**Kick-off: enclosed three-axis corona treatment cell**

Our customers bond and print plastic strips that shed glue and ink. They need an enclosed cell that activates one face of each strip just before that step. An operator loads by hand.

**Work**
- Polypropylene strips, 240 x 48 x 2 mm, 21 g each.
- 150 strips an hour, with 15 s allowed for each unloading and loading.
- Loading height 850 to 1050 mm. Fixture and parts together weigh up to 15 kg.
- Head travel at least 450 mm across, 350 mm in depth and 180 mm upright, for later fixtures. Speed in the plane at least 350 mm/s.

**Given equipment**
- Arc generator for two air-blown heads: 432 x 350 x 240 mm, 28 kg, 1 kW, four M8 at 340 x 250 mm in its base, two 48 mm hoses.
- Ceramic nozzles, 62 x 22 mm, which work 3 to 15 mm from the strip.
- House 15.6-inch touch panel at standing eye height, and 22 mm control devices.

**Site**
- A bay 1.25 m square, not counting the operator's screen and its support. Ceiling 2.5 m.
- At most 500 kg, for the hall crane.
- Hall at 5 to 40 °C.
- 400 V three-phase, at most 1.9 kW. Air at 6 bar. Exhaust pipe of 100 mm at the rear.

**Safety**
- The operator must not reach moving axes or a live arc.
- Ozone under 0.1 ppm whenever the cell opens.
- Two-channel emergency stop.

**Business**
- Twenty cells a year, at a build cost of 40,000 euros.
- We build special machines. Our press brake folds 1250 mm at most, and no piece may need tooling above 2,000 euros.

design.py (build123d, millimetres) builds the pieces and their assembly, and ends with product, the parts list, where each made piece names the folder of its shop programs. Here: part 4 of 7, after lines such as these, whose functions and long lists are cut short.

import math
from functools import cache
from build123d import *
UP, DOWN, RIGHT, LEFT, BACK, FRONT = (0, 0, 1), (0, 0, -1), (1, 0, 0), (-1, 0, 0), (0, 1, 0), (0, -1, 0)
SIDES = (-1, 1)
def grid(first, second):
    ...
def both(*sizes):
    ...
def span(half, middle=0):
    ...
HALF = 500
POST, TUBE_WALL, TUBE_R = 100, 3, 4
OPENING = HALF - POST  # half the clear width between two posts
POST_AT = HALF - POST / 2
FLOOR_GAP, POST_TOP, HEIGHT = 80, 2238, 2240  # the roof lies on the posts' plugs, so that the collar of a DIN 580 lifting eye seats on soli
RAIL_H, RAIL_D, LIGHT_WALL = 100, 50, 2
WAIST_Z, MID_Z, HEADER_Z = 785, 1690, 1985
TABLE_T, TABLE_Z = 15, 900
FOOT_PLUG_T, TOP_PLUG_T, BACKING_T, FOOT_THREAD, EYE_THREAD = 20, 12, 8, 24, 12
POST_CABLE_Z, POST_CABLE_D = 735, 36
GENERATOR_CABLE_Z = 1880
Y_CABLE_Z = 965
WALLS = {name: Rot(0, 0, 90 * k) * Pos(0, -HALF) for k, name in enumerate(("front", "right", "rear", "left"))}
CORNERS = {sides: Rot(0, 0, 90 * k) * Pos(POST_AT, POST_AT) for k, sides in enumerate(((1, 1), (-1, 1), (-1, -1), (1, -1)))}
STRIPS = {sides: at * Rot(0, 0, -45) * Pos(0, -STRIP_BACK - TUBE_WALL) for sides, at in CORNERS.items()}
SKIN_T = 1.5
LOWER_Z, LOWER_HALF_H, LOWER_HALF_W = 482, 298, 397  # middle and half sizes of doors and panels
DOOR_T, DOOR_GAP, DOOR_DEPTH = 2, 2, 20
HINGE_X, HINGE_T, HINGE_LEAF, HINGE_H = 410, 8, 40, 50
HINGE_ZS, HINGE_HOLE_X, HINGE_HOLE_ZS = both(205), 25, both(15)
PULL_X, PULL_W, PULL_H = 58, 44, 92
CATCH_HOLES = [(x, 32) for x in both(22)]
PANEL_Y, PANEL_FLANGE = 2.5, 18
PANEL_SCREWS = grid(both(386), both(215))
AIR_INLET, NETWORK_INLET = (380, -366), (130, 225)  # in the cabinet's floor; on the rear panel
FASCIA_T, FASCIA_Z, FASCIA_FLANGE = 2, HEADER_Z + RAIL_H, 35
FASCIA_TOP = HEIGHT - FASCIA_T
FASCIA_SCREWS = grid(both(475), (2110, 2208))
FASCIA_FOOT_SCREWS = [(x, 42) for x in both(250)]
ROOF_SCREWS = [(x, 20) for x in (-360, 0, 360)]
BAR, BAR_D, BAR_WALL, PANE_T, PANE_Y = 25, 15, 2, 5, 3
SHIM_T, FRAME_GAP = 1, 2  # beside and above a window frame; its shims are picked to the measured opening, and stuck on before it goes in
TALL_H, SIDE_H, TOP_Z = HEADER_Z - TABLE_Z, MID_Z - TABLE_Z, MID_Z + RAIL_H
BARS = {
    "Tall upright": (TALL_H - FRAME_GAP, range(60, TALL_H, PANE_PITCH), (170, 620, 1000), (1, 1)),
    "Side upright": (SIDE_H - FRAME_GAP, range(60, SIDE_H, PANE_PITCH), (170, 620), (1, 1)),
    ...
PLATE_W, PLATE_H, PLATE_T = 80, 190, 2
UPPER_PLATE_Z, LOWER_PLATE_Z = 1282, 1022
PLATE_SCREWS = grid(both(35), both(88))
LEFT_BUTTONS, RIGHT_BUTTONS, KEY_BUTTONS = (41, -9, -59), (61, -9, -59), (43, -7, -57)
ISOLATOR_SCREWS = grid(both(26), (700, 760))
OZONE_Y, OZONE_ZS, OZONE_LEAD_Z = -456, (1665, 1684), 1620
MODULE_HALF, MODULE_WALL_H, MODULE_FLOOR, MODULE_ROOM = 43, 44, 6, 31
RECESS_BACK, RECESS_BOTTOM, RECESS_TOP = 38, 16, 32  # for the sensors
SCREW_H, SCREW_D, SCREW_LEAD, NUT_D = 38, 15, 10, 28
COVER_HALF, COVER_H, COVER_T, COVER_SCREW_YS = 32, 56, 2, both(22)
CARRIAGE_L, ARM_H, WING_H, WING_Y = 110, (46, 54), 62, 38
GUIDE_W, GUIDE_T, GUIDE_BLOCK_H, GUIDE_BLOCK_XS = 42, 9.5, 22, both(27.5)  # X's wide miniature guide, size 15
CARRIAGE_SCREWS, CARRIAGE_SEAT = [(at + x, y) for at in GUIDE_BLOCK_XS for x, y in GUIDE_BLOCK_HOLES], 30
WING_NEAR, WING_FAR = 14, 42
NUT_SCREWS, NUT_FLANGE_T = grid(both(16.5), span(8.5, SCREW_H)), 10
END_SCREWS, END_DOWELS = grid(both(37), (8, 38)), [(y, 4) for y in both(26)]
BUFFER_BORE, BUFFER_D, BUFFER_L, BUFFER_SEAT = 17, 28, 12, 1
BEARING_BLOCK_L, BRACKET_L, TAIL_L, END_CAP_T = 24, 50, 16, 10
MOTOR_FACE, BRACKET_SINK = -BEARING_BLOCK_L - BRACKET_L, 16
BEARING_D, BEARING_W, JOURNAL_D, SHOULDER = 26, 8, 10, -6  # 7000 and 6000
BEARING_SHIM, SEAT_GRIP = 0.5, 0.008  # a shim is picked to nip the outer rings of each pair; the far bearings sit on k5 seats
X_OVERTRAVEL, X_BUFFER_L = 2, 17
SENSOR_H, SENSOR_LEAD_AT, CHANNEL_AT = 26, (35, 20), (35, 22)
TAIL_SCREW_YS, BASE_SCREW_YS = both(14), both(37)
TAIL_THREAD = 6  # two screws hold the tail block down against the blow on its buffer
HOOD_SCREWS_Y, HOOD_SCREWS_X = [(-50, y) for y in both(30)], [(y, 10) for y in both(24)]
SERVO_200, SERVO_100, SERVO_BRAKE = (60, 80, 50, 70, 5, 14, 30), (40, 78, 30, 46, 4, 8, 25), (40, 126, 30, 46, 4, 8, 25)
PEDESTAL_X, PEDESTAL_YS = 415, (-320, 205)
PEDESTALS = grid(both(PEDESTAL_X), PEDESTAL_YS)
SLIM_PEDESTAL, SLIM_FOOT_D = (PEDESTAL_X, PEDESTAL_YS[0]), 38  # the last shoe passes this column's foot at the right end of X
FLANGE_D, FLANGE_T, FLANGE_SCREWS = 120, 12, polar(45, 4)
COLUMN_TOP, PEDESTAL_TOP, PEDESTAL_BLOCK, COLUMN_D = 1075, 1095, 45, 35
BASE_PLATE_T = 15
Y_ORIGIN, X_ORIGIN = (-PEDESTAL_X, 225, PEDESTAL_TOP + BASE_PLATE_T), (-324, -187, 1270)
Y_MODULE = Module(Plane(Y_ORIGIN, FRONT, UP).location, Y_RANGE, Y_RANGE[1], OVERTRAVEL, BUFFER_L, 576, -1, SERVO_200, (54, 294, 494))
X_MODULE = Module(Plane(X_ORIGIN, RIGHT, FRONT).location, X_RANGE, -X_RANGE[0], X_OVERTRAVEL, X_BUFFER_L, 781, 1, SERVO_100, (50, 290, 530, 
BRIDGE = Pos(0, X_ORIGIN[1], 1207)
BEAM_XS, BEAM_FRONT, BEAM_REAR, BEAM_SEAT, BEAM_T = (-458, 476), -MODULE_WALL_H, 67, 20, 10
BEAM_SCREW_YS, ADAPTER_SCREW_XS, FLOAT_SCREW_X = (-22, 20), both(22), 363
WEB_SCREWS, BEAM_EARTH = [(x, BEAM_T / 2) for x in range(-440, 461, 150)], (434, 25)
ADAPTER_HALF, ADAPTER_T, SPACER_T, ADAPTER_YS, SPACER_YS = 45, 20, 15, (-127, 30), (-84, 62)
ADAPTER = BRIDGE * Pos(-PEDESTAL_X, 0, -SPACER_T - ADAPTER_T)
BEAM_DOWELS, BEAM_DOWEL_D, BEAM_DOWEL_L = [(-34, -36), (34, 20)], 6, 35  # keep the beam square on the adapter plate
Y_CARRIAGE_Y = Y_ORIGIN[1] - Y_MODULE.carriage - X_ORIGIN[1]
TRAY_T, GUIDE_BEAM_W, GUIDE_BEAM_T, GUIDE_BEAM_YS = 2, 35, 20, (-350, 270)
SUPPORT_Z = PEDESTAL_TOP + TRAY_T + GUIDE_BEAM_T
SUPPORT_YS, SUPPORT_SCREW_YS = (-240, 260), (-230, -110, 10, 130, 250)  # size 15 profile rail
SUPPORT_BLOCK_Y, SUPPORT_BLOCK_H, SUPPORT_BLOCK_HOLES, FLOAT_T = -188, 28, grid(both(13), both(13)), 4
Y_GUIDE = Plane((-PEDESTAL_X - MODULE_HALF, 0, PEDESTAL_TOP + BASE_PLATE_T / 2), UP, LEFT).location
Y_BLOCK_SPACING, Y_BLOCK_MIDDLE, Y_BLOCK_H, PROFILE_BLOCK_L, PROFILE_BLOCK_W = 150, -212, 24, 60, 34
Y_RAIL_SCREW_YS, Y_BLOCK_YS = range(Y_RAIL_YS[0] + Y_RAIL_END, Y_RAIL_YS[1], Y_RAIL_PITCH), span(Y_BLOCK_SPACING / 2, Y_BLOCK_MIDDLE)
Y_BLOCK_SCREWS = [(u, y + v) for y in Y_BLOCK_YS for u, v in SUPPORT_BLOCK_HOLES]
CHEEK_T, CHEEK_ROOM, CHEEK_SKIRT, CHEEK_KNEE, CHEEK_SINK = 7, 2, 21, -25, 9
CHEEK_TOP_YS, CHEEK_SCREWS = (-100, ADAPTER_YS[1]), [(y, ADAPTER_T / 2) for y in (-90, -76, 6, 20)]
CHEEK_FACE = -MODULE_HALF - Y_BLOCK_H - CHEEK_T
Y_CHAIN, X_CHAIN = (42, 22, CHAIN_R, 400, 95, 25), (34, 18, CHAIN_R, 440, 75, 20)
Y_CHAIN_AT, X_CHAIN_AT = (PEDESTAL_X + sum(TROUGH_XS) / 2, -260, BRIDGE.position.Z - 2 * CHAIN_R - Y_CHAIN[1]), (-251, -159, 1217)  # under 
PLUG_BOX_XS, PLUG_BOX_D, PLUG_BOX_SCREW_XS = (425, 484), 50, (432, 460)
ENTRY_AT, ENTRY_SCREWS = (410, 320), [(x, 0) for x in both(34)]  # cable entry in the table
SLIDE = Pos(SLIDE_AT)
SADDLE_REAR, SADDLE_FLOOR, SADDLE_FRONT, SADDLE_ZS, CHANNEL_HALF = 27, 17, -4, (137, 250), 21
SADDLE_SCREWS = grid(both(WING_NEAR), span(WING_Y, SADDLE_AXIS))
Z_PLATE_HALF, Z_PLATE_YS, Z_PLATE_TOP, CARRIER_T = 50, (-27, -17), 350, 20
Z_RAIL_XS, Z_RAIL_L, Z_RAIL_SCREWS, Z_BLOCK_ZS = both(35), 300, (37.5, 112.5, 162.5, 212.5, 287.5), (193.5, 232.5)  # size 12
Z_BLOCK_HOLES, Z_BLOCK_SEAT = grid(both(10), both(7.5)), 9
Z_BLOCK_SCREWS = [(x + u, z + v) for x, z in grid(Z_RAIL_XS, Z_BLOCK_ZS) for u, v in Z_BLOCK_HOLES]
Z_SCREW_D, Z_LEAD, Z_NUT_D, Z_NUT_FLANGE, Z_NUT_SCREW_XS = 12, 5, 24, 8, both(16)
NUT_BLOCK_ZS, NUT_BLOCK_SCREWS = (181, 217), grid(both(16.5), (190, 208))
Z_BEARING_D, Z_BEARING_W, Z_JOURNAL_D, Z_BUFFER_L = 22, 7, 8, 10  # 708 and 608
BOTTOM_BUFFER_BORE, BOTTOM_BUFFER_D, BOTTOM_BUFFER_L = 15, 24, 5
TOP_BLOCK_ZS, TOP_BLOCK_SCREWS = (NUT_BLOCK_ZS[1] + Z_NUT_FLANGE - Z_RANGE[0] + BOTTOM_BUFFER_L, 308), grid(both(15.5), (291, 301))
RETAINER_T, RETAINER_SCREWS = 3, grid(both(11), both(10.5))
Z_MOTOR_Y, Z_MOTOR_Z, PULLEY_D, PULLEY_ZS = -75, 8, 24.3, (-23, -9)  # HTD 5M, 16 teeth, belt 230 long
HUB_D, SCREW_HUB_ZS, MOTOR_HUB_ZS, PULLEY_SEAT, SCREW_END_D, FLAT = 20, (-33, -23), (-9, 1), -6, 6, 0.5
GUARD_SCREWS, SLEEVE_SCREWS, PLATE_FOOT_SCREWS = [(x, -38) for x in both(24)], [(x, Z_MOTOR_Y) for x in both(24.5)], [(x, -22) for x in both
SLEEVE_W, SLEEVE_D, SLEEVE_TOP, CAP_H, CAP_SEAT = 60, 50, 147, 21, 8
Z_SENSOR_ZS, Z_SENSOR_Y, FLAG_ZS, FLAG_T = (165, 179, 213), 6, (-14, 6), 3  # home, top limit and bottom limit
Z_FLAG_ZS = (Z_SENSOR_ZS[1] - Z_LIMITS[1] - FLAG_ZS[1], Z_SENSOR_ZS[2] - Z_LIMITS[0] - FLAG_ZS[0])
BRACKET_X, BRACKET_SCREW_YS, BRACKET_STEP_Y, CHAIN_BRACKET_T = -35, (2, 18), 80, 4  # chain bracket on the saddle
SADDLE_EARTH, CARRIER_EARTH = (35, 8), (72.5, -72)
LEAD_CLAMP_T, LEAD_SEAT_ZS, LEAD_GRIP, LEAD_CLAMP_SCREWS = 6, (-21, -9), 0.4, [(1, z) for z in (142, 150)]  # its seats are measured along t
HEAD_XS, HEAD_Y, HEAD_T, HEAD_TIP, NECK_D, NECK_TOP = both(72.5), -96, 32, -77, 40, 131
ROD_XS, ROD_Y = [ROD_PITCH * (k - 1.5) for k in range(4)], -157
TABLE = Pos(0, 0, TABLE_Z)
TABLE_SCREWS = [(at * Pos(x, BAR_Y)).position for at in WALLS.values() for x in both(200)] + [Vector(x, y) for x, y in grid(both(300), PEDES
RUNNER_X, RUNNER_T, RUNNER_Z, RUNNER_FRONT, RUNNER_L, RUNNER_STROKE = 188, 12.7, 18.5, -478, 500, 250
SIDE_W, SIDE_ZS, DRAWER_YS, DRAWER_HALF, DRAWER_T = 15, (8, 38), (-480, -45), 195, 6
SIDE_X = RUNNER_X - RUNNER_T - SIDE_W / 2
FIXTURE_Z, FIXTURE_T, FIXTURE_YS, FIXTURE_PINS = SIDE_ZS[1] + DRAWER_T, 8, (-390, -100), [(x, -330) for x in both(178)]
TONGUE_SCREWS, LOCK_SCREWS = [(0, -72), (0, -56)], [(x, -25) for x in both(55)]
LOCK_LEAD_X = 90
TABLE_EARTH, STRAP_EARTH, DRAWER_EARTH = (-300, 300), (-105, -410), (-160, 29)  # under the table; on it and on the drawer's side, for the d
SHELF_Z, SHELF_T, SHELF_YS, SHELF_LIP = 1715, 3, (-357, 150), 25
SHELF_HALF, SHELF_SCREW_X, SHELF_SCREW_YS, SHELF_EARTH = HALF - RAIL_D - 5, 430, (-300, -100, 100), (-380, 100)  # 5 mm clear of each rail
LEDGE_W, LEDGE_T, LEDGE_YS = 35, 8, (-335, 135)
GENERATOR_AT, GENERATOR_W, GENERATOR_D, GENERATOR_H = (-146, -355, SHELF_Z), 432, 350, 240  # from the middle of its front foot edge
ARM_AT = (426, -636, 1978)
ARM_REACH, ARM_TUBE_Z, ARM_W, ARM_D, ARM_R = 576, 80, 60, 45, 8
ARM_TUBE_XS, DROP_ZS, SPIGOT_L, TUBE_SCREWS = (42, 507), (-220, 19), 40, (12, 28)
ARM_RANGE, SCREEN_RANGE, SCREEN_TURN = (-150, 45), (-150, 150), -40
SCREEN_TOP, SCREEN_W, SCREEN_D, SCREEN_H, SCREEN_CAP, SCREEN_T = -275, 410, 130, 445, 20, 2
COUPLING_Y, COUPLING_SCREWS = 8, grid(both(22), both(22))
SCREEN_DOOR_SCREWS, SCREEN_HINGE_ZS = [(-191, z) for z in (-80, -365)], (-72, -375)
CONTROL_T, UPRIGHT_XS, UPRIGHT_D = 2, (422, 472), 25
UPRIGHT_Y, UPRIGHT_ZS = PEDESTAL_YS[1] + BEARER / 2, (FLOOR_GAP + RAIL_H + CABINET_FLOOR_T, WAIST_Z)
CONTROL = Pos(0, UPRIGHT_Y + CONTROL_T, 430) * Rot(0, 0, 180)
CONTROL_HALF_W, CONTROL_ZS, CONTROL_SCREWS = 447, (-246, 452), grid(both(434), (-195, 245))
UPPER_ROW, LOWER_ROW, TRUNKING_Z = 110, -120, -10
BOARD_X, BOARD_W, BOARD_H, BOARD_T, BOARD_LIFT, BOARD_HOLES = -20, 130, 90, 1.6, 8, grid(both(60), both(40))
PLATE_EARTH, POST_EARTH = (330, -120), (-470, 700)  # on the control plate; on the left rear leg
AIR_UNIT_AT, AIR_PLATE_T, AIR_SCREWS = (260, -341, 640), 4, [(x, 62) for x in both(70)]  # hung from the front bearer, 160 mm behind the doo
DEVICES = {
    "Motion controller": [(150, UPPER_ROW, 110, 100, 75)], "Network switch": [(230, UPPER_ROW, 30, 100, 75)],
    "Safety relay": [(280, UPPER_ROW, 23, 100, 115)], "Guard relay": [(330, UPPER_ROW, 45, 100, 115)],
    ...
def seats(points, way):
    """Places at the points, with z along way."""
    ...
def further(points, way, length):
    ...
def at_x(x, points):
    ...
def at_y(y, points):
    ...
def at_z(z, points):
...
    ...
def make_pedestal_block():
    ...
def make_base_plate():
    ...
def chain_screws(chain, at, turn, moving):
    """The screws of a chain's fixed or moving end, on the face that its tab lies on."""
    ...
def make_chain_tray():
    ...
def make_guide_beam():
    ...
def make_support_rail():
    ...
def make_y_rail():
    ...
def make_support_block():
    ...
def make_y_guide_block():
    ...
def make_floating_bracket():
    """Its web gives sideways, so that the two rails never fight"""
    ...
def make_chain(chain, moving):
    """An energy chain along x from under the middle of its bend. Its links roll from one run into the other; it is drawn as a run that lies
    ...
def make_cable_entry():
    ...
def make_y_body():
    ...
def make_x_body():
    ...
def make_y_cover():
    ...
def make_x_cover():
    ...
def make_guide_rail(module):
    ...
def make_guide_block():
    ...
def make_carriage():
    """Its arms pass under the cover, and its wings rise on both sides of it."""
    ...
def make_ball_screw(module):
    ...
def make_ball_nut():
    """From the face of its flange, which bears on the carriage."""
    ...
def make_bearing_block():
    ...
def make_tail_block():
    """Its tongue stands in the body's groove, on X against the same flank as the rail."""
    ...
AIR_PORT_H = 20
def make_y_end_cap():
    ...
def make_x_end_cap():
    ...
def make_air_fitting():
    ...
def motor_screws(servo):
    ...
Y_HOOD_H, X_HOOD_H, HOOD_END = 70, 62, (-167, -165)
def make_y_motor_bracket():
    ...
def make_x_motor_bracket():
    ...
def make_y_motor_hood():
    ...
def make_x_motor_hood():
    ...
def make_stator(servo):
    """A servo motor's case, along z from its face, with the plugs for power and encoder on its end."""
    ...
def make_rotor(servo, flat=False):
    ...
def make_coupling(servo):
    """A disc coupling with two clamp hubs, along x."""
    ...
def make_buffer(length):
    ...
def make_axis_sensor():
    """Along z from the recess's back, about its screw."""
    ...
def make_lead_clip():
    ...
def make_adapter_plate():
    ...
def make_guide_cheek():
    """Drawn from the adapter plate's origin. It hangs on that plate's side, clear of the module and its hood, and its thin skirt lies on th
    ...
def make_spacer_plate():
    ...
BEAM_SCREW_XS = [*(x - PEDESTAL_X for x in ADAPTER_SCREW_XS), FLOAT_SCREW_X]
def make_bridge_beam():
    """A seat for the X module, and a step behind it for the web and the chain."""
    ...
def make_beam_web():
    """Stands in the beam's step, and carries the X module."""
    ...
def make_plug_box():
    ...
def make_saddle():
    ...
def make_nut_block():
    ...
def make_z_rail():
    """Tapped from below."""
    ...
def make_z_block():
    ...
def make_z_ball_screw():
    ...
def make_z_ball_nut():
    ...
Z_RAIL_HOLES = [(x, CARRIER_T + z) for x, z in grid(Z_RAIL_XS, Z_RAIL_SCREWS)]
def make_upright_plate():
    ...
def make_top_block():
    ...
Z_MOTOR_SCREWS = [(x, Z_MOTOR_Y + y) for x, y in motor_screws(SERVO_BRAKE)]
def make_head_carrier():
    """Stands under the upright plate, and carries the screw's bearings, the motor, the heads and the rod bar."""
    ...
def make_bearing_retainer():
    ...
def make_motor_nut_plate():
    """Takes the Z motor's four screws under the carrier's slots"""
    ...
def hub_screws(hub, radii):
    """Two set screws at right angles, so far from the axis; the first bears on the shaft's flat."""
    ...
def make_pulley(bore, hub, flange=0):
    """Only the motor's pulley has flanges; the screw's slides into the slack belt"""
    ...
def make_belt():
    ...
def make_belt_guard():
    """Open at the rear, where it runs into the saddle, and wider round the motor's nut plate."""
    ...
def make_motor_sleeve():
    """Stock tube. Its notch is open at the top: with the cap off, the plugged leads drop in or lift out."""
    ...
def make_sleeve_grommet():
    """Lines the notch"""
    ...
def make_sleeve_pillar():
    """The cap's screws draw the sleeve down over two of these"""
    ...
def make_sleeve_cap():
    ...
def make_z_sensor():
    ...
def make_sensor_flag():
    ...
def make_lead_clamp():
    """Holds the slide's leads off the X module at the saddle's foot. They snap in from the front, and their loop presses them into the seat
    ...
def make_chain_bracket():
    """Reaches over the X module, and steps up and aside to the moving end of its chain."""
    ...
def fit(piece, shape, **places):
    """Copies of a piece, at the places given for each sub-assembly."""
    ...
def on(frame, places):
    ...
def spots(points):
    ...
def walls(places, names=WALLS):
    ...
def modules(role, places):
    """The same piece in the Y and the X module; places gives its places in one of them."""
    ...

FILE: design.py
def windows(places):
    """places gives the places of a piece in one window frame."""
    frames = {"front": [(FRONT_WINDOW, TABLE_Z)], "rear": [(REAR_WINDOW, TABLE_Z)], **dict.fromkeys(SIDE_WALLS, [(SIDE_WINDOW, TABLE_Z), (TOP_WINDOW, TOP_Z)])}
    return {wall: [WALLS[wall] * Pos(0, 0, z) * place for bars, z in frames[wall] for place in places(bars)] for wall in WALLS}


def bars_named(name):
    return windows(lambda bars: [at for kind, at in bars if kind == name])


def along_screw(*xs):
    return seats([(x, 0, SCREW_H) for x in xs], RIGHT)


def in_recess(module, xs, depth=RECESS_BACK):
    return [Plane((x, module.side * depth, SENSOR_H), (module.side, 0, 0), (0, -module.side, 0)).location for x in xs]


def on_carriage(module, places):
    return on(Pos(module.carriage), places)


def motor_place(module):
    return [Plane((MOTOR_FACE, 0, SCREW_H), BACK, RIGHT).location]


def devices(x, level, heights):
    return [Plane((x, -HALF - PLATE_T, level + z), RIGHT, FRONT).location for z in heights]


def on_rail(name):
    return on(CONTROL, [Pos(x, 0, z) for x, z, *size in DEVICES[name]])


SIDE_WALLS, END_WALLS, PANEL_WALLS = ("right", "left"), ("front", "rear"), ("right", "rear", "left")
DOORS = {"door_right": Pos(0, -HALF, LOWER_Z), "door_left": Pos(0, -HALF, LOWER_Z) * Rot(0, 180, 0)}
HINGES = [Pos(HINGE_X, -HINGE_T, z) for z in HINGE_ZS]
LEFT_DEVICES, STOP_DEVICES, KEY_DEVICES = devices(-POST_AT, UPPER_PLATE_Z, LEFT_BUTTONS), devices(POST_AT, UPPER_PLATE_Z, RIGHT_BUTTONS), devices(POST_AT, LOWER_PLATE_Z, KEY_BUTTONS)
PLATES = [Pos(x, -HALF, z) for x, z in grid(both(POST_AT), (UPPER_PLATE_Z, LOWER_PLATE_Z))]
REAR_PANEL = WALLS["rear"] * Pos(0, 0, LOWER_Z)
INLETS = {"frame": seats(at_z(FLOOR_GAP + RAIL_H, [AIR_INLET]), DOWN)[0], "rear": REAR_PANEL * seats(at_y(PANEL_Y, [NETWORK_INLET]), FRONT)[0]}
AIR_UNIT = Pos(AIR_UNIT_AT)
CABLE_STRIP = STRIPS[-1, 1]
POST_HOLES = [at * Plane((0, 0, z), RIGHT, FRONT).location for at, z in (*grid(STRIPS.values(), [POST_CABLE_Z]), *grid([CABLE_STRIP], (Y_CABLE_Z, GENERATOR_CABLE_Z)))]
ISOLATOR, OZONE_SWITCH = Pos(POST_AT, HALF), Pos(-OPENING, OZONE_Y)
GUIDE, SUPPORT_BLOCK = Pos(PEDESTAL_X, 0, SUPPORT_Z), Pos(PEDESTAL_X, SUPPORT_BLOCK_Y, SUPPORT_Z)
Z_MOTOR = SLIDE * Plane((0, Z_MOTOR_Y, Z_MOTOR_Z), RIGHT, DOWN).location
HEADS, RODS = on(SLIDE, [Pos(x, HEAD_Y) for x in HEAD_XS]), on(SLIDE, [Pos(x, ROD_Y) for x in ROD_XS])
RUNNERS = [TABLE * Pos(side * RUNNER_X, RUNNER_FRONT, RUNNER_Z) * Rot(0, 90 + 90 * side, 0) for side in SIDES]
DRAWER_FRONT, FIXTURE = TABLE * Pos(0, DRAWER_YS[0]), TABLE * Pos(0, 0, FIXTURE_Z)
SHELF, GENERATOR = Pos(0, 0, SHELF_Z), Pos(GENERATOR_AT)
ARM = Pos(ARM_AT)
ARM_TUBES = [ARM * Plane((ARM_TUBE_XS[0], 0, ARM_TUBE_Z), DOWN, RIGHT).location, ARM * Pos(ARM_REACH, 0, DROP_ZS[0])]
COUPLING = ARM * Pos(ARM_REACH, 0, DROP_ZS[0]) * Rot(0, 180, 0)
SCREEN = ARM * Pos(ARM_REACH, 0, SCREEN_TOP) * Rot(0, 0, SCREEN_TURN) * Pos(0, -COUPLING_Y)
SCREEN_HINGES = on(SCREEN, [Pos(SCREEN_W / 2 - 1, SCREEN_D / 2 + 6, z) for z in SCREEN_HINGE_ZS])
# Each earth lug lies about z, with its wire along y. Its seat is masked during coating, as are the faces by which the pieces of one body are screwed together.
SCREWED_EARTHS = {"control": CONTROL * Plane(*at_y(0, [PLATE_EARTH]), RIGHT, FRONT).location, "table": TABLE * Plane(*at_z(-TABLE_T, [TABLE_EARTH]), RIGHT, DOWN).location,
                  "table_top": TABLE * Pos(STRAP_EARTH), "drawer": TABLE * Plane(*at_x(SIDE_W / 2 - SIDE_X, [DRAWER_EARTH]), DOWN, RIGHT).location,
                  "bridge": BRIDGE * Pos(*BEAM_EARTH, BEAM_T), "saddle": SLIDE * Pos(*SADDLE_EARTH, SADDLE_ZS[1]), "slide": SLIDE * Pos(*CARRIER_EARTH, CARRIER_T)}
STUD_EARTHS = {"frame": Plane(*at_y(OPENING, [POST_EARTH]), DOWN, FRONT).location, "shelf": SHELF * Pos(SHELF_EARTH),
               **{name: at * Plane((340, DOOR_T, 0), RIGHT, BACK).location for name, at in DOORS.items()},
               **{wall: WALLS[wall] * Plane((250, PANEL_Y + SKIN_T, LOWER_Z + 260), RIGHT, BACK).location for wall in PANEL_WALLS}}
BOARD = CONTROL * Plane((BOARD_X, -BOARD_LIFT, UPPER_ROW), RIGHT, FRONT).location


def doors(places):
    return {name: on(at, places) for name, at in DOORS.items()}


def studs(height):
    return {unit: at * Pos(0, 0, height) for unit, at in STUD_EARTHS.items()}


def in_posts(wanted):
    return [seat for sx, sy in CORNERS for size, at, way in post_nuts(sx, sy) if size == wanted for seat in seats([Vector(at) + Vector(sx, sy) * POST_AT], -Vector(way))]


def set_screws(at, bore, hub):
    return [at * seats([point], way)[0] for point, way in hub_screws(hub, (bore / 2 - FLAT + 6, bore / 2 + 6))]


def window_screws(height):
    return windows(lambda bars: [at * Pos(x, 0, height) for kind, at in bars for x in BARS[kind][2]])


def rods(place=Pos()):
    return {f"rod_{k + 1}": at * place for k, at in enumerate(RODS)}


def hinge_screws(x):
    return seats([(HINGE_X + x, -HINGE_T, z + step) for z, step in grid(HINGE_ZS, HINGE_HOLE_ZS)], FRONT)


if __name__ == "__main__":
    cap, button, sunk = make_cap_screw, make_button_screw, make_sunk_screw
    assembly = Compound(children=[
        *fit("Left front leg", make_left_front_leg(), frame=Pos(-POST_AT, -POST_AT)),  # Left front leg
        *fit("Right front leg", make_right_front_leg(), frame=Pos(POST_AT, -POST_AT)),  # Right front leg
        *fit("Left rear leg", make_left_rear_leg(), frame=Pos(-POST_AT, POST_AT)),  # Left rear leg
        *fit("Right rear leg", make_right_rear_leg(), frame=Pos(POST_AT, POST_AT)),  # Right rear leg
        *fit("Left front post", make_left_front_post(), frame=Pos(-POST_AT, -POST_AT)),  # Left front post
        *fit("Right front post", make_right_front_post(), frame=Pos(POST_AT, -POST_AT)),  # Right front post
        *fit("Left rear post", make_left_rear_post(), frame=Pos(-POST_AT, POST_AT)),  # Left rear post
        *fit("Right rear post", make_right_rear_post(), frame=Pos(POST_AT, POST_AT)),  # Right rear post
        *fit("Corner strip", make_corner_strip(), frame=[at for at in STRIPS.values() if at is not CABLE_STRIP]),  # Corner strip
        *fit("Cable strip", make_cable_strip(), frame=CABLE_STRIP),  # Cable strip
        *fit("Foot plug", make_foot_plug(), frame=[at * Pos(0, 0, FLOOR_GAP) for at in CORNERS.values()]),  # Foot plug
        *fit("Top plug", make_top_plug(), frame=[at * Pos(0, 0, POST_TOP - TOP_PLUG_T) for at in CORNERS.values()]),  # Top plug
        *fit("Arm backing", make_arm_backing(), frame=Pos(ARM_AT[0], TUBE_WALL - HALF, ARM_AT[2])),  # Arm backing
        *fit("Plinth rail", make_plinth_rail(), **walls([Pos(0, 0, FLOOR_GAP)])),  # Plinth rail
        *fit("Waist rail", make_waist_rail(), **walls([Pos(0, 0, WAIST_Z)])),  # Waist rail
        *fit("Shelf rail", make_shelf_rail(), **walls([Pos(0, 0, MID_Z)], SIDE_WALLS)),  # Shelf rail
        *fit("Header rail", make_header_rail(), **walls([Pos(0, 0, HEADER_Z)])),  # Header rail
        *fit("Shelf ledge", make_shelf_ledge(), frame=[Pos(side * (HALF - RAIL_D), sum(LEDGE_YS) / 2, SHELF_Z - SHELF_T) * Rot(0, 0, 90 - 90 * side) for side in SIDES]),  # Shelf ledge
        *fit("Bearer", make_bearer(), frame=[Pos(0, y, TABLE_Z - TABLE_T) for y in PEDESTAL_YS]),  # Bearer
        *fit("Cabinet floor", make_cabinet_floor(), frame=Pos(0, 0, FLOOR_GAP + RAIL_H)),  # Cabinet floor
        *fit("Plate upright", make_plate_upright(), frame=[Pos(0, UPRIGHT_Y - UPRIGHT_D / 2) * Rot(0, 0, turn) for turn in (0, 180)]),  # Plate upright
        *fit("Upright nut", make_rivet_nut(6), frame=on(CONTROL, seats(at_y(CONTROL_T, CONTROL_SCREWS), FRONT))),  # Upright nut
        *fit("Air plate", make_air_plate(), frame=AIR_UNIT),  # Air plate
        *fit("Panel lug", make_panel_lug(), **walls([Pos(math.copysign(OPENING, x), PANEL_Y + SKIN_T, LOWER_Z + z) * Rot(0, 180 * (x < 0), 0) for x, z in PANEL_SCREWS], PANEL_WALLS)),  # Panel lug
        *fit("Small post nut", make_rivet_nut(4), frame=in_posts(4)),  # Small post nut
        *fit("Post nut", make_rivet_nut(5), frame=in_posts(5)),  # Post nut
        *fit("Table nut", make_rivet_nut(6), frame=on(TABLE * Pos(0, 0, -TABLE_T), spots(TABLE_SCREWS))),  # Table nut
        *fit("Catch nut", make_rivet_nut(4), front=on(WALLS["front"], seats(at_z(WAIST_Z, CATCH_HOLES), DOWN))),  # Catch nut
        *fit("Foot", make_foot(), frame=list(CORNERS.values())),  # Foot
        *fit("Foot nut", make_nut(FOOT_THREAD, 36, 12), frame=[at * Pos(0, 0, FLOOR_GAP - 12) for at in CORNERS.values()]),  # Foot nut
        *fit("Table", make_table(), frame=TABLE),  # Table
        *fit("Table screw", sunk(6, 30), frame=on(TABLE, spots(TABLE_SCREWS))),  # Table screw

        *fit("Tall upright", make_tall_upright(), **bars_named("Tall upright")),  # Tall upright
        *fit("Side upright", make_side_upright(), **bars_named("Side upright")),  # Side upright
        *fit("Short upright", make_short_upright(), **bars_named("Short upright")),  # Short upright
        *fit("Cross bar", make_cross_bar(), **bars_named("Cross bar")),  # Cross bar
        *fit("Sill bar", make_sill_bar(), **bars_named("Sill bar")),  # Sill bar
        *fit("Notch post", make_notch_post(), **bars_named("Notch post")),  # Notch post
        *fit("Notch bar", make_notch_bar(), **bars_named("Notch bar")),  # Notch bar
        *fit("Pane nut", make_rivet_nut(5), **windows(lambda bars: on(Pos(0, PANE_T), seats(pane_screws(bars), FRONT)))),  # Pane nut
        *fit("Header nut", make_rivet_nut(4), **walls(spots(at_z(FASCIA_Z, FASCIA_FOOT_SCREWS)), SIDE_WALLS)),  # Header nut
        *fit("Window shim", make_ring(5.3, 10, (0, SHIM_T)), **window_screws(-SHIM_T)),  # Window shim
        *fit("Window screw", button(5, 16), **window_screws(BAR_WALL)),  # Window screw
        *fit("Front pane", make_front_pane(), **walls([TABLE], ["front"])),  # Front pane
        *fit("Rear pane", make_rear_pane(), **walls([TABLE], ["rear"])),  # Rear pane

        *fit("Side pane", make_side_pane(), **walls([TABLE], SIDE_WALLS)),  # Side pane
        *fit("Top pane", make_top_pane(), **walls([Pos(0, 0, TOP_Z)], SIDE_WALLS)),  # Top pane
        *fit("Pane screw", make_flanged_screw(), **windows(lambda bars: seats(pane_screws(bars), FRONT))),  # Pane screw

        *fit("Door", make_door(), **doors([Pos()])),  # Door
        *fit("Door pull", make_door_pull(), **doors([Pos(PULL_X)])),  # Door pull
        *fit("Door nut", make_clinch_nut(5), **doors(on(Pos(0, HINGE_T + DOOR_T), [at * Rot(180, 0, 0) for at in hinge_screws(-HINGE_HOLE_X)]))),  # Door nut
        *fit("Hinge door leaf", make_hinge_door_leaf(), **doors(HINGES)),  # Hinge door leaf
        *fit("Hinge post leaf", make_hinge_post_leaf(), frame=[at * hinge for at in DOORS.values() for hinge in HINGES]),  # Hinge post leaf
        *fit("Hinge screw", sunk(5, 12), **doors(hinge_screws(-HINGE_HOLE_X))),  # Hinge screw
        *fit("Long hinge screw", sunk(5, 20), frame=[at * s for at in DOORS.values() for s in hinge_screws(HINGE_HOLE_X)]),  # Long hinge screw
        *fit("Door catch", make_door_catch(), frame=Pos(0, -HALF, WAIST_Z)),  # Door catch
        *fit("Catch screw", cap(4, 25), frame=on(WALLS["front"], seats(at_z(WAIST_Z - 16, CATCH_HOLES), DOWN))),  # Catch screw
        *fit("Side panel", make_side_panel(), **walls([Pos(0, 0, LOWER_Z)], SIDE_WALLS)),  # Side panel
        *fit("Rear panel", make_rear_panel(), rear=REAR_PANEL),  # Rear panel
        *fit("Panel screw", cap(8, 10), **walls(on(Pos(0, 0, LOWER_Z), seats(at_y(PANEL_Y, PANEL_SCREWS), FRONT)), PANEL_WALLS)),  # Panel screw
        *fit("Air inlet", make_bulkhead(8), frame=INLETS["frame"]),  # Air inlet
        *fit("Network inlet", make_bulkhead(5), rear=INLETS["rear"]),  # Network inlet
        *fit("Inlet nut", make_nut(22, 27, 5), **{unit: at * Pos(0, 0, -SKIN_T) * Rot(180, 0, 0) for unit, at in INLETS.items()}),  # Inlet nut
        *fit("Front fascia", make_front_fascia(), **walls([Pos(0, 0, FASCIA_Z)], ["front"])),  # Front fascia
        *fit("Rear fascia", make_rear_fascia(), **walls([Pos(0, 0, FASCIA_Z)], ["rear"])),  # Rear fascia
        *fit("Side fascia", make_side_fascia(), **walls([Pos(0, 0, FASCIA_Z)], SIDE_WALLS)),  # Side fascia
        *fit("Fascia screw", button(5, 12), **walls(seats(at_y(-FASCIA_T, FASCIA_SCREWS), FRONT), END_WALLS)),  # Fascia screw
        *fit("Fascia foot screw", button(4, 12), **walls(spots(at_z(FASCIA_Z + FASCIA_T, FASCIA_FOOT_SCREWS)), SIDE_WALLS)),  # Fascia foot screw
        *fit("Roof nut", make_clinch_nut(5), **walls(seats(at_z(FASCIA_TOP - FASCIA_T, ROOF_SCREWS), DOWN))),  # Roof nut
        *fit("Roof", make_roof(), frame=Pos(0, 0, HEIGHT)),  # Roof
        *fit("Roof screw", button(5, 8), **walls(spots(at_z(HEIGHT, ROOF_SCREWS)))),  # Roof screw

        *fit("Left button plate", make_left_button_plate(), left_plate=PLATES[0]),  # Left button plate
        *fit("Blank cover", make_blank_cover(), frame=PLATES[1]),  # Blank cover
        *fit("Stop plate", make_stop_plate(), stop_plate=PLATES[2]),  # Stop plate
        *fit("Key plate", make_key_plate(), key_plate=PLATES[3]),  # Key plate
        *fit("Plate screw", button(3, 6), frame=[at * s for at in PLATES for s in seats(at_y(-PLATE_T, PLATE_SCREWS), FRONT)]),  # Plate screw
        *fit("Legend", make_legend(), left_plate=LEFT_DEVICES, stop_plate=STOP_DEVICES[1:], key_plate=KEY_DEVICES),  # Legend
        *fit("Stop legend", make_stop_legend(), stop_plate=STOP_DEVICES[0]),  # Stop legend
        *fit("Blue button", make_push_button(), left_plate=LEFT_DEVICES[:2]),  # Blue button
        *fit("White button", make_push_button(), left_plate=LEFT_DEVICES[2]),  # White button
        *fit("Emergency stop", make_emergency_stop(), stop_plate=STOP_DEVICES[0]),  # Emergency stop
        *fit("Red button", make_push_button(), stop_plate=STOP_DEVICES[1]),  # Red button
        *fit("Green button", make_push_button(), stop_plate=STOP_DEVICES[2]),  # Green button
        *fit("Key switch", make_key_switch(), key_plate=KEY_DEVICES[0]),  # Key switch
        *fit("Key", make_key(), key_plate=KEY_DEVICES[0]),  # Key
        *fit("Black button", make_selector(), key_plate=KEY_DEVICES[1:]),  # Black button
        *fit("Button nut", make_ring(22, 30, (-6, 0)), **{unit: [at * Pos(0, 0, -PLATE_T) for at in places] for unit, places in (("left_plate", LEFT_DEVICES), ("stop_plate", STOP_DEVICES), ("key_plate", KEY_DEVICES))}),  # Button nut
        *fit("Contact block", make_contact_block(), left_plate=LEFT_DEVICES, stop_plate=STOP_DEVICES, key_plate=KEY_DEVICES),  # Contact block
        *fit("Post grommet", make_grommet(POST_CABLE_D, TUBE_WALL), frame=POST_HOLES + seats([(POST_AT, HALF, POST_CABLE_Z)], BACK)),  # Post grommet
        *fit("Lead grommet", make_grommet(9, TUBE_WALL), frame=seats([(-OPENING, OZONE_Y, OZONE_LEAD_Z)], RIGHT)),  # Lead grommet
        *fit("Table grommet", make_grommet(9, TABLE_T), frame=TABLE * Pos(LOCK_LEAD_X, LOCK_SCREWS[0][1])),  # Table grommet
        *fit("Isolator", make_isolator(), frame=ISOLATOR),  # Isolator
        *fit("Isolator screw", cap(4, 20), frame=on(ISOLATOR, seats(at_y(10, ISOLATOR_SCREWS), BACK))),  # Isolator screw
        *fit("Ozone switch", make_ozone_switch(), frame=OZONE_SWITCH),  # Ozone switch
        *fit("Ozone switch screw", cap(4, 30), frame=on(OZONE_SWITCH, seats([(20, 0, z) for z in OZONE_ZS], RIGHT))),  # Ozone switch screw

        *fit("Pedestal flange", make_pedestal_flange(), frame=spots(at_z(TABLE_Z, PEDESTALS))),  # Pedestal flange
        *fit("Pedestal column", make_pedestal_column(), frame=[Pos(*at, TABLE_Z) for at in PEDESTALS if at != SLIM_PEDESTAL]),  # Pedestal column
        *fit("Slim column", make_slim_column(), frame=Pos(*SLIM_PEDESTAL, TABLE_Z)),  # Slim column
        *fit("Pedestal screw", cap(8, 25), frame=[Pos(x + u, y + v, TABLE_Z + FLANGE_T) for x, y in PEDESTALS for u, v in FLANGE_SCREWS]),  # Pedestal screw
        *fit("Pedestal block", make_pedestal_block(), frame=spots(at_z(PEDESTAL_TOP, PEDESTALS))),  # Pedestal block
        *fit("Base plate", make_base_plate(), frame=Y_MODULE.place),  # Base plate
        *fit("Chain tray", make_chain_tray(), frame=Pos(PEDESTAL_X, 0, PEDESTAL_TOP)),  # Chain tray
        *fit("Guide beam", make_guide_beam(), frame=GUIDE),  # Guide beam
        *fit("Column screw", sunk(8, 55), frame=[Pos(x, y, SUPPORT_Z if x > 0 else Y_ORIGIN[2]) for x, y in PEDESTALS]),  # Column screw
        *fit("Support rail", make_support_rail(), frame=GUIDE),  # Support rail
        *fit("Support rail screw", cap(4, 16), frame=on(GUIDE, [Pos(0, y, 9) for y in SUPPORT_SCREW_YS])),  # Support rail screw
        *fit("Support block", make_support_block(), bridge=SUPPORT_BLOCK),  # Support block
        *fit("Floating bracket", make_floating_bracket(), bridge=SUPPORT_BLOCK * Pos(0, 0, SUPPORT_BLOCK_H)),  # Floating bracket
        *fit("Support block screw", cap(4, 10), bridge=on(SUPPORT_BLOCK, spots(at_z(SUPPORT_BLOCK_H + FLOAT_T, SUPPORT_BLOCK_HOLES)))),  # Support block screw
        *fit("Cable entry", make_cable_entry(), frame=TABLE * Pos(ENTRY_AT)),  # Cable entry
        *fit("Entry screw", cap(5, 20), frame=on(TABLE * Pos(ENTRY_AT), spots(at_z(10, ENTRY_SCREWS)))),  # Entry screw

        *fit("Y body", make_y_body(), y_fixed=Y_MODULE.place),  # Y body
        *fit("X body", make_x_body(), x_fixed=X_MODULE.place),  # X body
        *fit("Y rail", make_y_rail(), frame=Y_GUIDE),  # Y rail
        *fit("Y rail screw", cap(4, 16), frame=on(Y_GUIDE, [Pos(0, y, 9) for y in Y_RAIL_SCREW_YS])),  # Y rail screw
        *fit("X rail", make_guide_rail(X_MODULE), x_fixed=X_MODULE.place),  # X rail
        *fit("Rail screw", cap(4, 10), **modules("fixed", lambda m: spots(at_z(MODULE_FLOOR + GUIDE_T - 4.5, m.guide_screws)))),  # Rail screw
        *fit("Y guide block", make_y_guide_block(), bridge=on(Y_GUIDE, [Pos(0, y) for y in Y_BLOCK_YS])),  # Y guide block
        *fit("X guide block", make_guide_block(), x_moving=on(X_MODULE.place, on_carriage(X_MODULE, [Pos(x) for x in GUIDE_BLOCK_XS]))),  # X guide block
        *fit("Carriage", make_carriage(), **modules("moving", lambda m: [Pos(m.carriage)])),  # Carriage
        *fit("Carriage screw", cap(4, 12), x_moving=on(X_MODULE.place, on_carriage(X_MODULE, spots(at_z(CARRIAGE_SEAT, CARRIAGE_SCREWS))))),  # Carriage screw
        *fit("Carriage dowel", make_dowel(4, 16), **modules("moving", lambda m: on_carriage(m, [Pos(0, y, WING_H - 10) for y in both(WING_Y)]))),  # Carriage dowel
        *fit("Y ball screw", make_ball_screw(Y_MODULE), y_screw=Y_MODULE.place * Pos(0, 0, SCREW_H)),  # Y ball screw
        *fit("X ball screw", make_ball_screw(X_MODULE), x_screw=X_MODULE.place * Pos(0, 0, SCREW_H)),  # X ball screw
        *fit("Y ball nut", make_ball_nut(), y_moving=Y_MODULE.place * Pos(Y_MODULE.carriage - CARRIAGE_L / 2, 0, SCREW_H)),  # Y ball nut
        *fit("X ball nut", make_ball_nut(), x_moving=X_MODULE.place * Pos(X_MODULE.carriage - CARRIAGE_L / 2, 0, SCREW_H)),  # X ball nut
        *fit("Nut screw", cap(4, 16), **modules("moving", lambda m: on_carriage(m, seats(at_x(-CARRIAGE_L / 2 - NUT_FLANGE_T, NUT_SCREWS), LEFT)))),  # Nut screw
        *fit("Bearing block", make_bearing_block(), **modules("fixed", lambda m: [Pos()])),  # Bearing block
        *fit("Block dowel", make_dowel(4, 16), **modules("fixed", lambda m: seats(at_x(-8, END_DOWELS), RIGHT))),  # Block dowel
        *fit("Thrust inner ring", make_inner_ring(JOURNAL_D, BEARING_D, BEARING_W), **modules("screw", lambda m: along_screw(SHOULDER - BEARING_W, SHOULDER - 2 * BEARING_W))),  # Thrust inner ring
        *fit("Thrust outer ring", make_outer_ring(JOURNAL_D, BEARING_D, BEARING_W), **modules("fixed", lambda m: along_screw(SHOULDER - BEARING_W, SHOULDER - 2 * BEARING_W))),  # Thrust outer ring
        *fit("Bearing shim", make_ring(19, BEARING_D, (-BEARING_SHIM, 0)), **modules("fixed", lambda m: along_screw(SHOULDER - 2 * BEARING_W))),  # Bearing shim
        *fit("Lock nut", make_lock_nut(JOURNAL_D, 18, 8), **modules("screw", lambda m: along_screw(SHOULDER - 2 * BEARING_W - 8))),  # Lock nut
        *fit("Tail block", make_tail_block(), **modules("fixed", lambda m: [Pos(m.tail)])),  # Tail block
        *fit("Tail inner ring", make_inner_ring(JOURNAL_D, BEARING_D, BEARING_W), **modules("screw", lambda m: along_screw(m.tail + TAIL_L - BEARING_W))),  # Tail inner ring
        *fit("Tail outer ring", make_outer_ring(JOURNAL_D, BEARING_D, BEARING_W), **modules("fixed", lambda m: along_screw(m.tail + TAIL_L - BEARING_W))),  # Tail outer ring
        *fit("Tail screw", sunk(TAIL_THREAD, 16), **modules("fixed", lambda m: seats([(m.tail + TAIL_L / 2, y, 0) for y in TAIL_SCREW_YS], DOWN))),  # Tail screw
        *fit("Motor end buffer", make_buffer(BUFFER_L), y_fixed=on(Y_MODULE.place, along_screw(0))),  # Motor end buffer
        *fit("Tail buffer", make_buffer(BUFFER_L), y_fixed=on(Y_MODULE.place, seats([(Y_MODULE.tail, 0, SCREW_H)], LEFT))),  # Tail buffer
        *fit("X motor end buffer", make_buffer(X_BUFFER_L), x_fixed=on(X_MODULE.place, along_screw(0))),  # X motor end buffer
        *fit("X tail buffer", make_buffer(X_BUFFER_L), x_fixed=on(X_MODULE.place, seats([(X_MODULE.tail, 0, SCREW_H)], LEFT))),  # X tail buffer
        *fit("Y motor bracket", make_y_motor_bracket(), y_fixed=Y_MODULE.place),  # Y motor bracket
        *fit("X motor bracket", make_x_motor_bracket(), x_fixed=X_MODULE.place),  # X motor bracket
        *fit("Bracket screw", cap(5, 70), **modules("fixed", lambda m: seats(at_x(MOTOR_FACE + BRACKET_SINK, END_SCREWS), LEFT))),  # Bracket screw
        *fit("Y coupling", make_coupling(SERVO_200), y_screw=Y_MODULE.place * Pos(0, 0, SCREW_H)),  # Y coupling
        *fit("X coupling", make_coupling(SERVO_100), x_screw=X_MODULE.place * Pos(0, 0, SCREW_H)),  # X coupling
        *fit("Y stator", make_stator(SERVO_200), y_fixed=on(Y_MODULE.place, motor_place(Y_MODULE))),  # Y stator
        *fit("Y rotor", make_rotor(SERVO_200), y_screw=on(Y_MODULE.place, motor_place(Y_MODULE))),  # Y rotor
        *fit("X stator", make_stator(SERVO_100), x_fixed=on(X_MODULE.place, motor_place(X_MODULE))),  # X stator
        *fit("X rotor", make_rotor(SERVO_100), x_screw=on(X_MODULE.place, motor_place(X_MODULE))),  # X rotor
        *fit("Y motor screw", cap(5, 16), y_fixed=on(Y_MODULE.place, seats([(MOTOR_FACE - 6, y, SCREW_H + z) for y, z in motor_screws(SERVO_200)], LEFT))),  # Y motor screw
        *fit("X motor screw", cap(4, 16), x_fixed=on(X_MODULE.place, seats([(MOTOR_FACE - 6, y, SCREW_H + z) for y, z in motor_screws(SERVO_100)], LEFT))),  # X motor screw
        *fit("Y motor hood", make_y_motor_hood(), y_fixed=Y_MODULE.place),  # Y motor hood
        *fit("Y hood screw", button(4, 8), y_fixed=on(Y_MODULE.place, spots(at_z(Y_HOOD_H + SKIN_T, HOOD_SCREWS_Y)))),  # Y hood screw
        *fit("X motor hood", make_x_motor_hood(), x_fixed=X_MODULE.place),  # X motor hood
        *fit("X hood screw", cap(4, 16), x_fixed=on(X_MODULE.place, seats(at_x(MOTOR_FACE - 6, HOOD_SCREWS_X), LEFT))),  # X hood screw
        *fit("Y end cap", make_y_end_cap(), y_fixed=Y_MODULE.place * Pos(Y_MODULE.length)),  # Y end cap
        *fit("X end cap", make_x_end_cap(), x_fixed=X_MODULE.place * Pos(X_MODULE.length)),  # X end cap
        *fit("End cap screw", cap(5, 16), **modules("fixed", lambda m: seats(at_x(m.length + END_CAP_T - 5.5, END_SCREWS), RIGHT))),  # End cap screw
        *fit("Air fitting", make_air_fitting(), x_fixed=X_MODULE.place * Plane((X_MODULE.length + END_CAP_T, 0, AIR_PORT_H), DOWN, RIGHT).location),  # Air fitting
        *fit("Y cover", make_y_cover(), y_fixed=Y_MODULE.place * Pos(0, 0, COVER_H)),  # Y cover
        *fit("X cover", make_x_cover(), x_fixed=X_MODULE.place * Pos(0, 0, COVER_H)),  # X cover
        *fit("Cover screw", button(3, 8), **modules("fixed", lambda m: spots(at_z(COVER_H + COVER_T, m.cover_screws)))),  # Cover screw
        *fit("Axis sensor", make_axis_sensor(), **modules("fixed", lambda m: in_recess(m, m.sensors))),  # Axis sensor
        *fit("Lead clip", make_lead_clip(), **modules("fixed", lambda m: in_recess(m, m.clips))),  # Lead clip
        *fit("Sensor screw", button(3, 10), **modules("fixed", lambda m: [at * Rot(180, 0, 0) for at in in_recess(m, (*m.sensors, *m.clips), MODULE_HALF)])),  # Sensor screw
        *fit("Y base screw", cap(5, 25), frame=on(Y_MODULE.place, seats(at_z(-BASE_PLATE_T, Y_MODULE.base_screws), DOWN))),  # Y base screw
        *fit("X base screw", sunk(5, 20), bridge=on(X_MODULE.place, seats(at_z(-BEAM_T, X_MODULE.base_screws), DOWN))),  # X base screw

        *fit("Adapter plate", make_adapter_plate(), bridge=ADAPTER),  # Adapter plate
        *fit("Adapter screw", cap(5, 25), bridge=on(BRIDGE * Pos(-PEDESTAL_X), spots(at_z(-SPACER_T - 6, grid(both(WING_Y), span(WING_FAR, Y_CARRIAGE_Y)))))),  # Adapter screw
        *fit("Guide cheek", make_guide_cheek(), bridge=ADAPTER),  # Guide cheek
        *fit("Cheek screw", cap(6, 30), bridge=on(ADAPTER, seats(at_x(CHEEK_FACE + CHEEK_SINK, CHEEK_SCREWS), LEFT))),  # Cheek screw
        *fit("Y block screw", sunk(4, 12), bridge=on(Y_GUIDE, spots(at_z(Y_BLOCK_H + CHEEK_T, Y_BLOCK_SCREWS)))),  # Y block screw
        *fit("Spacer plate", make_spacer_plate(), bridge=BRIDGE * Pos(-PEDESTAL_X)),  # Spacer plate
        *fit("Beam dowel", make_centre_dowel(BEAM_DOWEL_D, BEAM_DOWEL_L), bridge=on(ADAPTER, spots(at_z(ADAPTER_T + SPACER_T / 2, BEAM_DOWELS)))),  # Beam dowel
        *fit("Bridge beam", make_bridge_beam(), bridge=BRIDGE),  # Bridge beam
        *fit("Beam web", make_beam_web(), bridge=BRIDGE),  # Beam web
        *fit("Web screw", sunk(5, 20), bridge=on(BRIDGE, seats(at_z(0, WEB_SCREWS), DOWN))),  # Web screw
        *fit("Seat screw", sunk(6, 50), bridge=on(BRIDGE, [Pos(x, BEAM_SCREW_YS[0], BEAM_SEAT) for x in BEAM_SCREW_XS[:2]])),  # Seat screw
        *fit("Tray screw", sunk(6, 40), bridge=on(BRIDGE, [Pos(x, BEAM_SCREW_YS[1], BEAM_T) for x in BEAM_SCREW_XS[:2]])),  # Tray screw
        *fit("Long float screw", sunk(6, 35), bridge=BRIDGE * Pos(FLOAT_SCREW_X, BEAM_SCREW_YS[0], BEAM_SEAT)),  # Long float screw
        *fit("Float screw", sunk(6, 25), bridge=BRIDGE * Pos(FLOAT_SCREW_X, BEAM_SCREW_YS[1], BEAM_T)),  # Float screw
        *fit("Float nut", make_stop_nut(), bridge=on(BRIDGE, seats([(FLOAT_SCREW_X, y, -FLOAT_T) for y in BEAM_SCREW_YS], DOWN))),  # Float nut
        *fit("Plug box", make_plug_box(), bridge=BRIDGE),  # Plug box
        *fit("Plug box screw", cap(4, 20), bridge=on(BRIDGE, seats([(x, BEAM_REAR + 10, BEAM_T / 2) for x in PLUG_BOX_SCREW_XS], BACK))),  # Plug box screw
        *fit("Y chain", make_chain(Y_CHAIN, False), frame=Pos(Y_CHAIN_AT) * Rot(0, 0, 90)),  # Y chain
        *fit("Y chain bend", make_chain(Y_CHAIN, True), bridge=Pos(Y_CHAIN_AT) * Rot(0, 0, 90)),  # Y chain bend
        *fit("X chain", make_chain(X_CHAIN, False), bridge=Pos(X_CHAIN_AT)),  # X chain
        *fit("X chain bend", make_chain(X_CHAIN, True), saddle=Pos(X_CHAIN_AT)),  # X chain bend
        *fit("Short chain screw", button(4, 6), frame=seats(further(chain_screws(Y_CHAIN, Y_CHAIN_AT, 90, False), DOWN, TRAY_T), DOWN)),  # Short chain screw
        *fit("Chain end screw", button(4, 8), saddle=spots(further(chain_screws(X_CHAIN, X_CHAIN_AT, 0, True), UP, CHAIN_BRACKET_T))),  # Chain end screw
        *fit("Sunk chain screw", sunk(4, 14), bridge=spots(further(chain_screws(Y_CHAIN, Y_CHAIN_AT, 90, True), UP, BEAM_T))),  # Sunk chain screw
        *fit("Long chain screw", button(4, 14), bridge=seats(further(chain_screws(X_CHAIN, X_CHAIN_AT, 0, False), DOWN, BEAM_T), DOWN)),  # Long chain screw

        *fit("Saddle", make_saddle(), saddle=SLIDE),  # Saddle
        *fit("Saddle screw", cap(5, 16), saddle=on(SLIDE, seats(at_y(SADDLE_FLOOR + 5.5, SADDLE_SCREWS), FRONT))),  # Saddle screw
        *fit("Nut block", make_nut_block(), saddle=SLIDE),  # Nut block
        *fit("Nut block screw", cap(4, 12), saddle=on(SLIDE, seats(at_y(SADDLE_REAR - 4.5, NUT_BLOCK_SCREWS), BACK))),  # Nut block screw
        *fit("Z block", make_z_block(), saddle=on(SLIDE, [Pos(x, 0, z) for x, z in grid(Z_RAIL_XS, Z_BLOCK_ZS)])),  # Z block
        *fit("Z block screw", cap(3, 16), saddle=on(SLIDE, seats(at_y(Z_BLOCK_SEAT, Z_BLOCK_SCREWS), BACK))),  # Z block screw
        *fit("Z ball nut", make_z_ball_nut(), saddle=SLIDE * Pos(0, 0, NUT_BLOCK_ZS[1])),  # Z ball nut
        *fit("Z nut screw", cap(4, 16), saddle=on(SLIDE, [Pos(x, 0, NUT_BLOCK_ZS[1] + Z_NUT_FLANGE) for x in Z_NUT_SCREW_XS])),  # Z nut screw
        *fit("Z sensor", make_z_sensor(), saddle=on(SLIDE, [Pos(Z_PLATE_HALF, Z_SENSOR_Y, z) for z in Z_SENSOR_ZS])),  # Z sensor
        *fit("Z sensor screw", button(3, 12), saddle=on(SLIDE, seats([(Z_PLATE_HALF + 6, Z_SENSOR_Y, z) for z in Z_SENSOR_ZS], RIGHT))),  # Z sensor screw
        *fit("Lead clamp", make_lead_clamp(), saddle=SLIDE),  # Lead clamp
        *fit("Lead clamp screw", button(3, 12), saddle=on(SLIDE, seats(at_x(Z_PLATE_HALF + LEAD_CLAMP_T, LEAD_CLAMP_SCREWS), RIGHT))),  # Lead clamp screw
        *fit("Chain bracket", make_chain_bracket(), saddle=SLIDE),  # Chain bracket
        *fit("Chain bracket screw", button(4, 12), saddle=on(SLIDE, [Pos(BRACKET_X, y, SADDLE_ZS[1] + CHAIN_BRACKET_T) for y in BRACKET_SCREW_YS])),  # Chain bracket screw
        *fit("Z rail", make_z_rail(), slide=on(SLIDE, [Pos(x, 0, CARRIER_T) for x in Z_RAIL_XS])),  # Z rail

        *fit("Upright plate", make_upright_plate(), slide=SLIDE),  # Upright plate
        *fit("Upright plate screw", cap(4, 12), slide=on(SLIDE, seats(at_y(Z_PLATE_YS[0] + 4, Z_RAIL_HOLES), FRONT)), top_block=on(SLIDE, seats(at_y(Z_PLATE_YS[0] + 4, TOP_BLOCK_SCREWS), FRONT))),  # Upright plate screw
        *fit("Sensor flag", make_sensor_flag(), slide=on(SLIDE, [Pos(Z_PLATE_HALF, sum(Z_PLATE_YS) / 2, z) for z in Z_FLAG_ZS])),  # Sensor flag
        *fit("Flag screw", button(3, 8), slide=on(SLIDE, seats([(Z_PLATE_HALF + FLAG_T, sum(Z_PLATE_YS) / 2, z) for z in Z_FLAG_ZS], RIGHT))),  # Flag screw
        *fit("Top block", make_top_block(), slide=SLIDE),  # Top block
        *fit("Head carrier", make_head_carrier(), slide=SLIDE),  # Head carrier
        *fit("Carrier screw", cap(5, 30), slide=on(SLIDE, seats(at_z(0, PLATE_FOOT_SCREWS), DOWN))),  # Carrier screw
        *fit("Z buffer", make_ring(13, 20, (0, Z_BUFFER_L)), slide=SLIDE * Pos(0, 0, CARRIER_T)),  # Z buffer
        *fit("Z bottom buffer", make_ring(BOTTOM_BUFFER_BORE, BOTTOM_BUFFER_D, (-BOTTOM_BUFFER_L, BUFFER_SEAT)), top_block=SLIDE * Pos(0, 0, TOP_BLOCK_ZS[0])),  # Z bottom buffer
        *fit("Z ball screw", make_z_ball_screw(), z_screw=SLIDE),  # Z ball screw
        *fit("Z thrust inner ring", make_inner_ring(Z_JOURNAL_D, Z_BEARING_D, Z_BEARING_W), z_screw=on(SLIDE, [Pos(0, 0, Z_BEARING_W), Pos()])),  # Z thrust inner ring
        *fit("Z thrust outer ring", make_outer_ring(Z_JOURNAL_D, Z_BEARING_D, Z_BEARING_W), slide=on(SLIDE, [Pos(0, 0, Z_BEARING_W), Pos()])),  # Z thrust outer ring
        *fit("Z top inner ring", make_inner_ring(Z_JOURNAL_D, Z_BEARING_D, Z_BEARING_W), z_screw=SLIDE * Pos(0, 0, TOP_BLOCK_ZS[1] - Z_BEARING_W)),  # Z top inner ring
        *fit("Z top outer ring", make_outer_ring(Z_JOURNAL_D, Z_BEARING_D, Z_BEARING_W), slide=SLIDE * Pos(0, 0, TOP_BLOCK_ZS[1] - Z_BEARING_W)),  # Z top outer ring
        *fit("Z bearing shim", make_ring(16, Z_BEARING_D, (0, BEARING_SHIM)), slide=SLIDE * Pos(0, 0, 2 * Z_BEARING_W)),  # Z bearing shim
        *fit("Z lock nut", make_lock_nut(Z_JOURNAL_D, 15, 5.5), z_screw=SLIDE * Pos(0, 0, -5.5)),  # Z lock nut
        *fit("Bearing retainer", make_bearing_retainer(), slide=SLIDE),  # Bearing retainer
        *fit("Retainer screw", button(3, 8), slide=on(SLIDE, seats(at_z(-RETAINER_T, RETAINER_SCREWS), DOWN))),  # Retainer screw
        *fit("Z stator", make_stator(SERVO_BRAKE), slide=Z_MOTOR),  # Z stator
        *fit("Z rotor", make_rotor(SERVO_BRAKE, flat=True), z_motor=Z_MOTOR),  # Z rotor
        *fit("Z motor screw", cap(4, 20), slide=on(SLIDE, spots(at_z(Z_MOTOR_Z + 6, Z_MOTOR_SCREWS)))),  # Z motor screw
        *fit("Motor nut plate", make_motor_nut_plate(), slide=SLIDE * Pos(0, Z_MOTOR_Y)),  # Motor nut plate
        *fit("Screw pulley", make_pulley(SCREW_END_D, SCREW_HUB_ZS), z_screw=SLIDE),  # Screw pulley
        *fit("Motor pulley", make_pulley(SERVO_BRAKE[5], MOTOR_HUB_ZS, flange=1.5), z_motor=SLIDE * Pos(0, Z_MOTOR_Y)),  # Motor pulley
        *fit("Pulley screw", make_set_screw(4, 6), z_screw=set_screws(SLIDE, SCREW_END_D, SCREW_HUB_ZS), z_motor=set_screws(SLIDE * Pos(0, Z_MOTOR_Y), SERVO_BRAKE[5], MOTOR_HUB_ZS)),  # Pulley screw
        *fit("Belt", make_belt(), slide=SLIDE),  # Belt
        *fit("Belt guard", make_belt_guard(), slide=SLIDE),  # Belt guard
        *fit("Guard screw", button(3, 8), slide=on(SLIDE, seats(at_z(-3, GUARD_SCREWS), DOWN))),  # Guard screw
        *fit("Motor sleeve", make_motor_sleeve(), slide=SLIDE * Pos(0, Z_MOTOR_Y)),  # Motor sleeve
        *fit("Sleeve grommet", make_sleeve_grommet(), slide=SLIDE * Pos(0, Z_MOTOR_Y)),  # Sleeve grommet
        *fit("Sleeve cap", make_sleeve_cap(), slide=SLIDE * Pos(0, Z_MOTOR_Y, SLEEVE_TOP)),  # Sleeve cap
        *fit("Sleeve pillar", make_sleeve_pillar(), slide=[SLIDE * Pos(x, y, CARRIER_T) * Rot(0, 0, 90) for x, y in SLEEVE_SCREWS]),  # Sleeve pillar
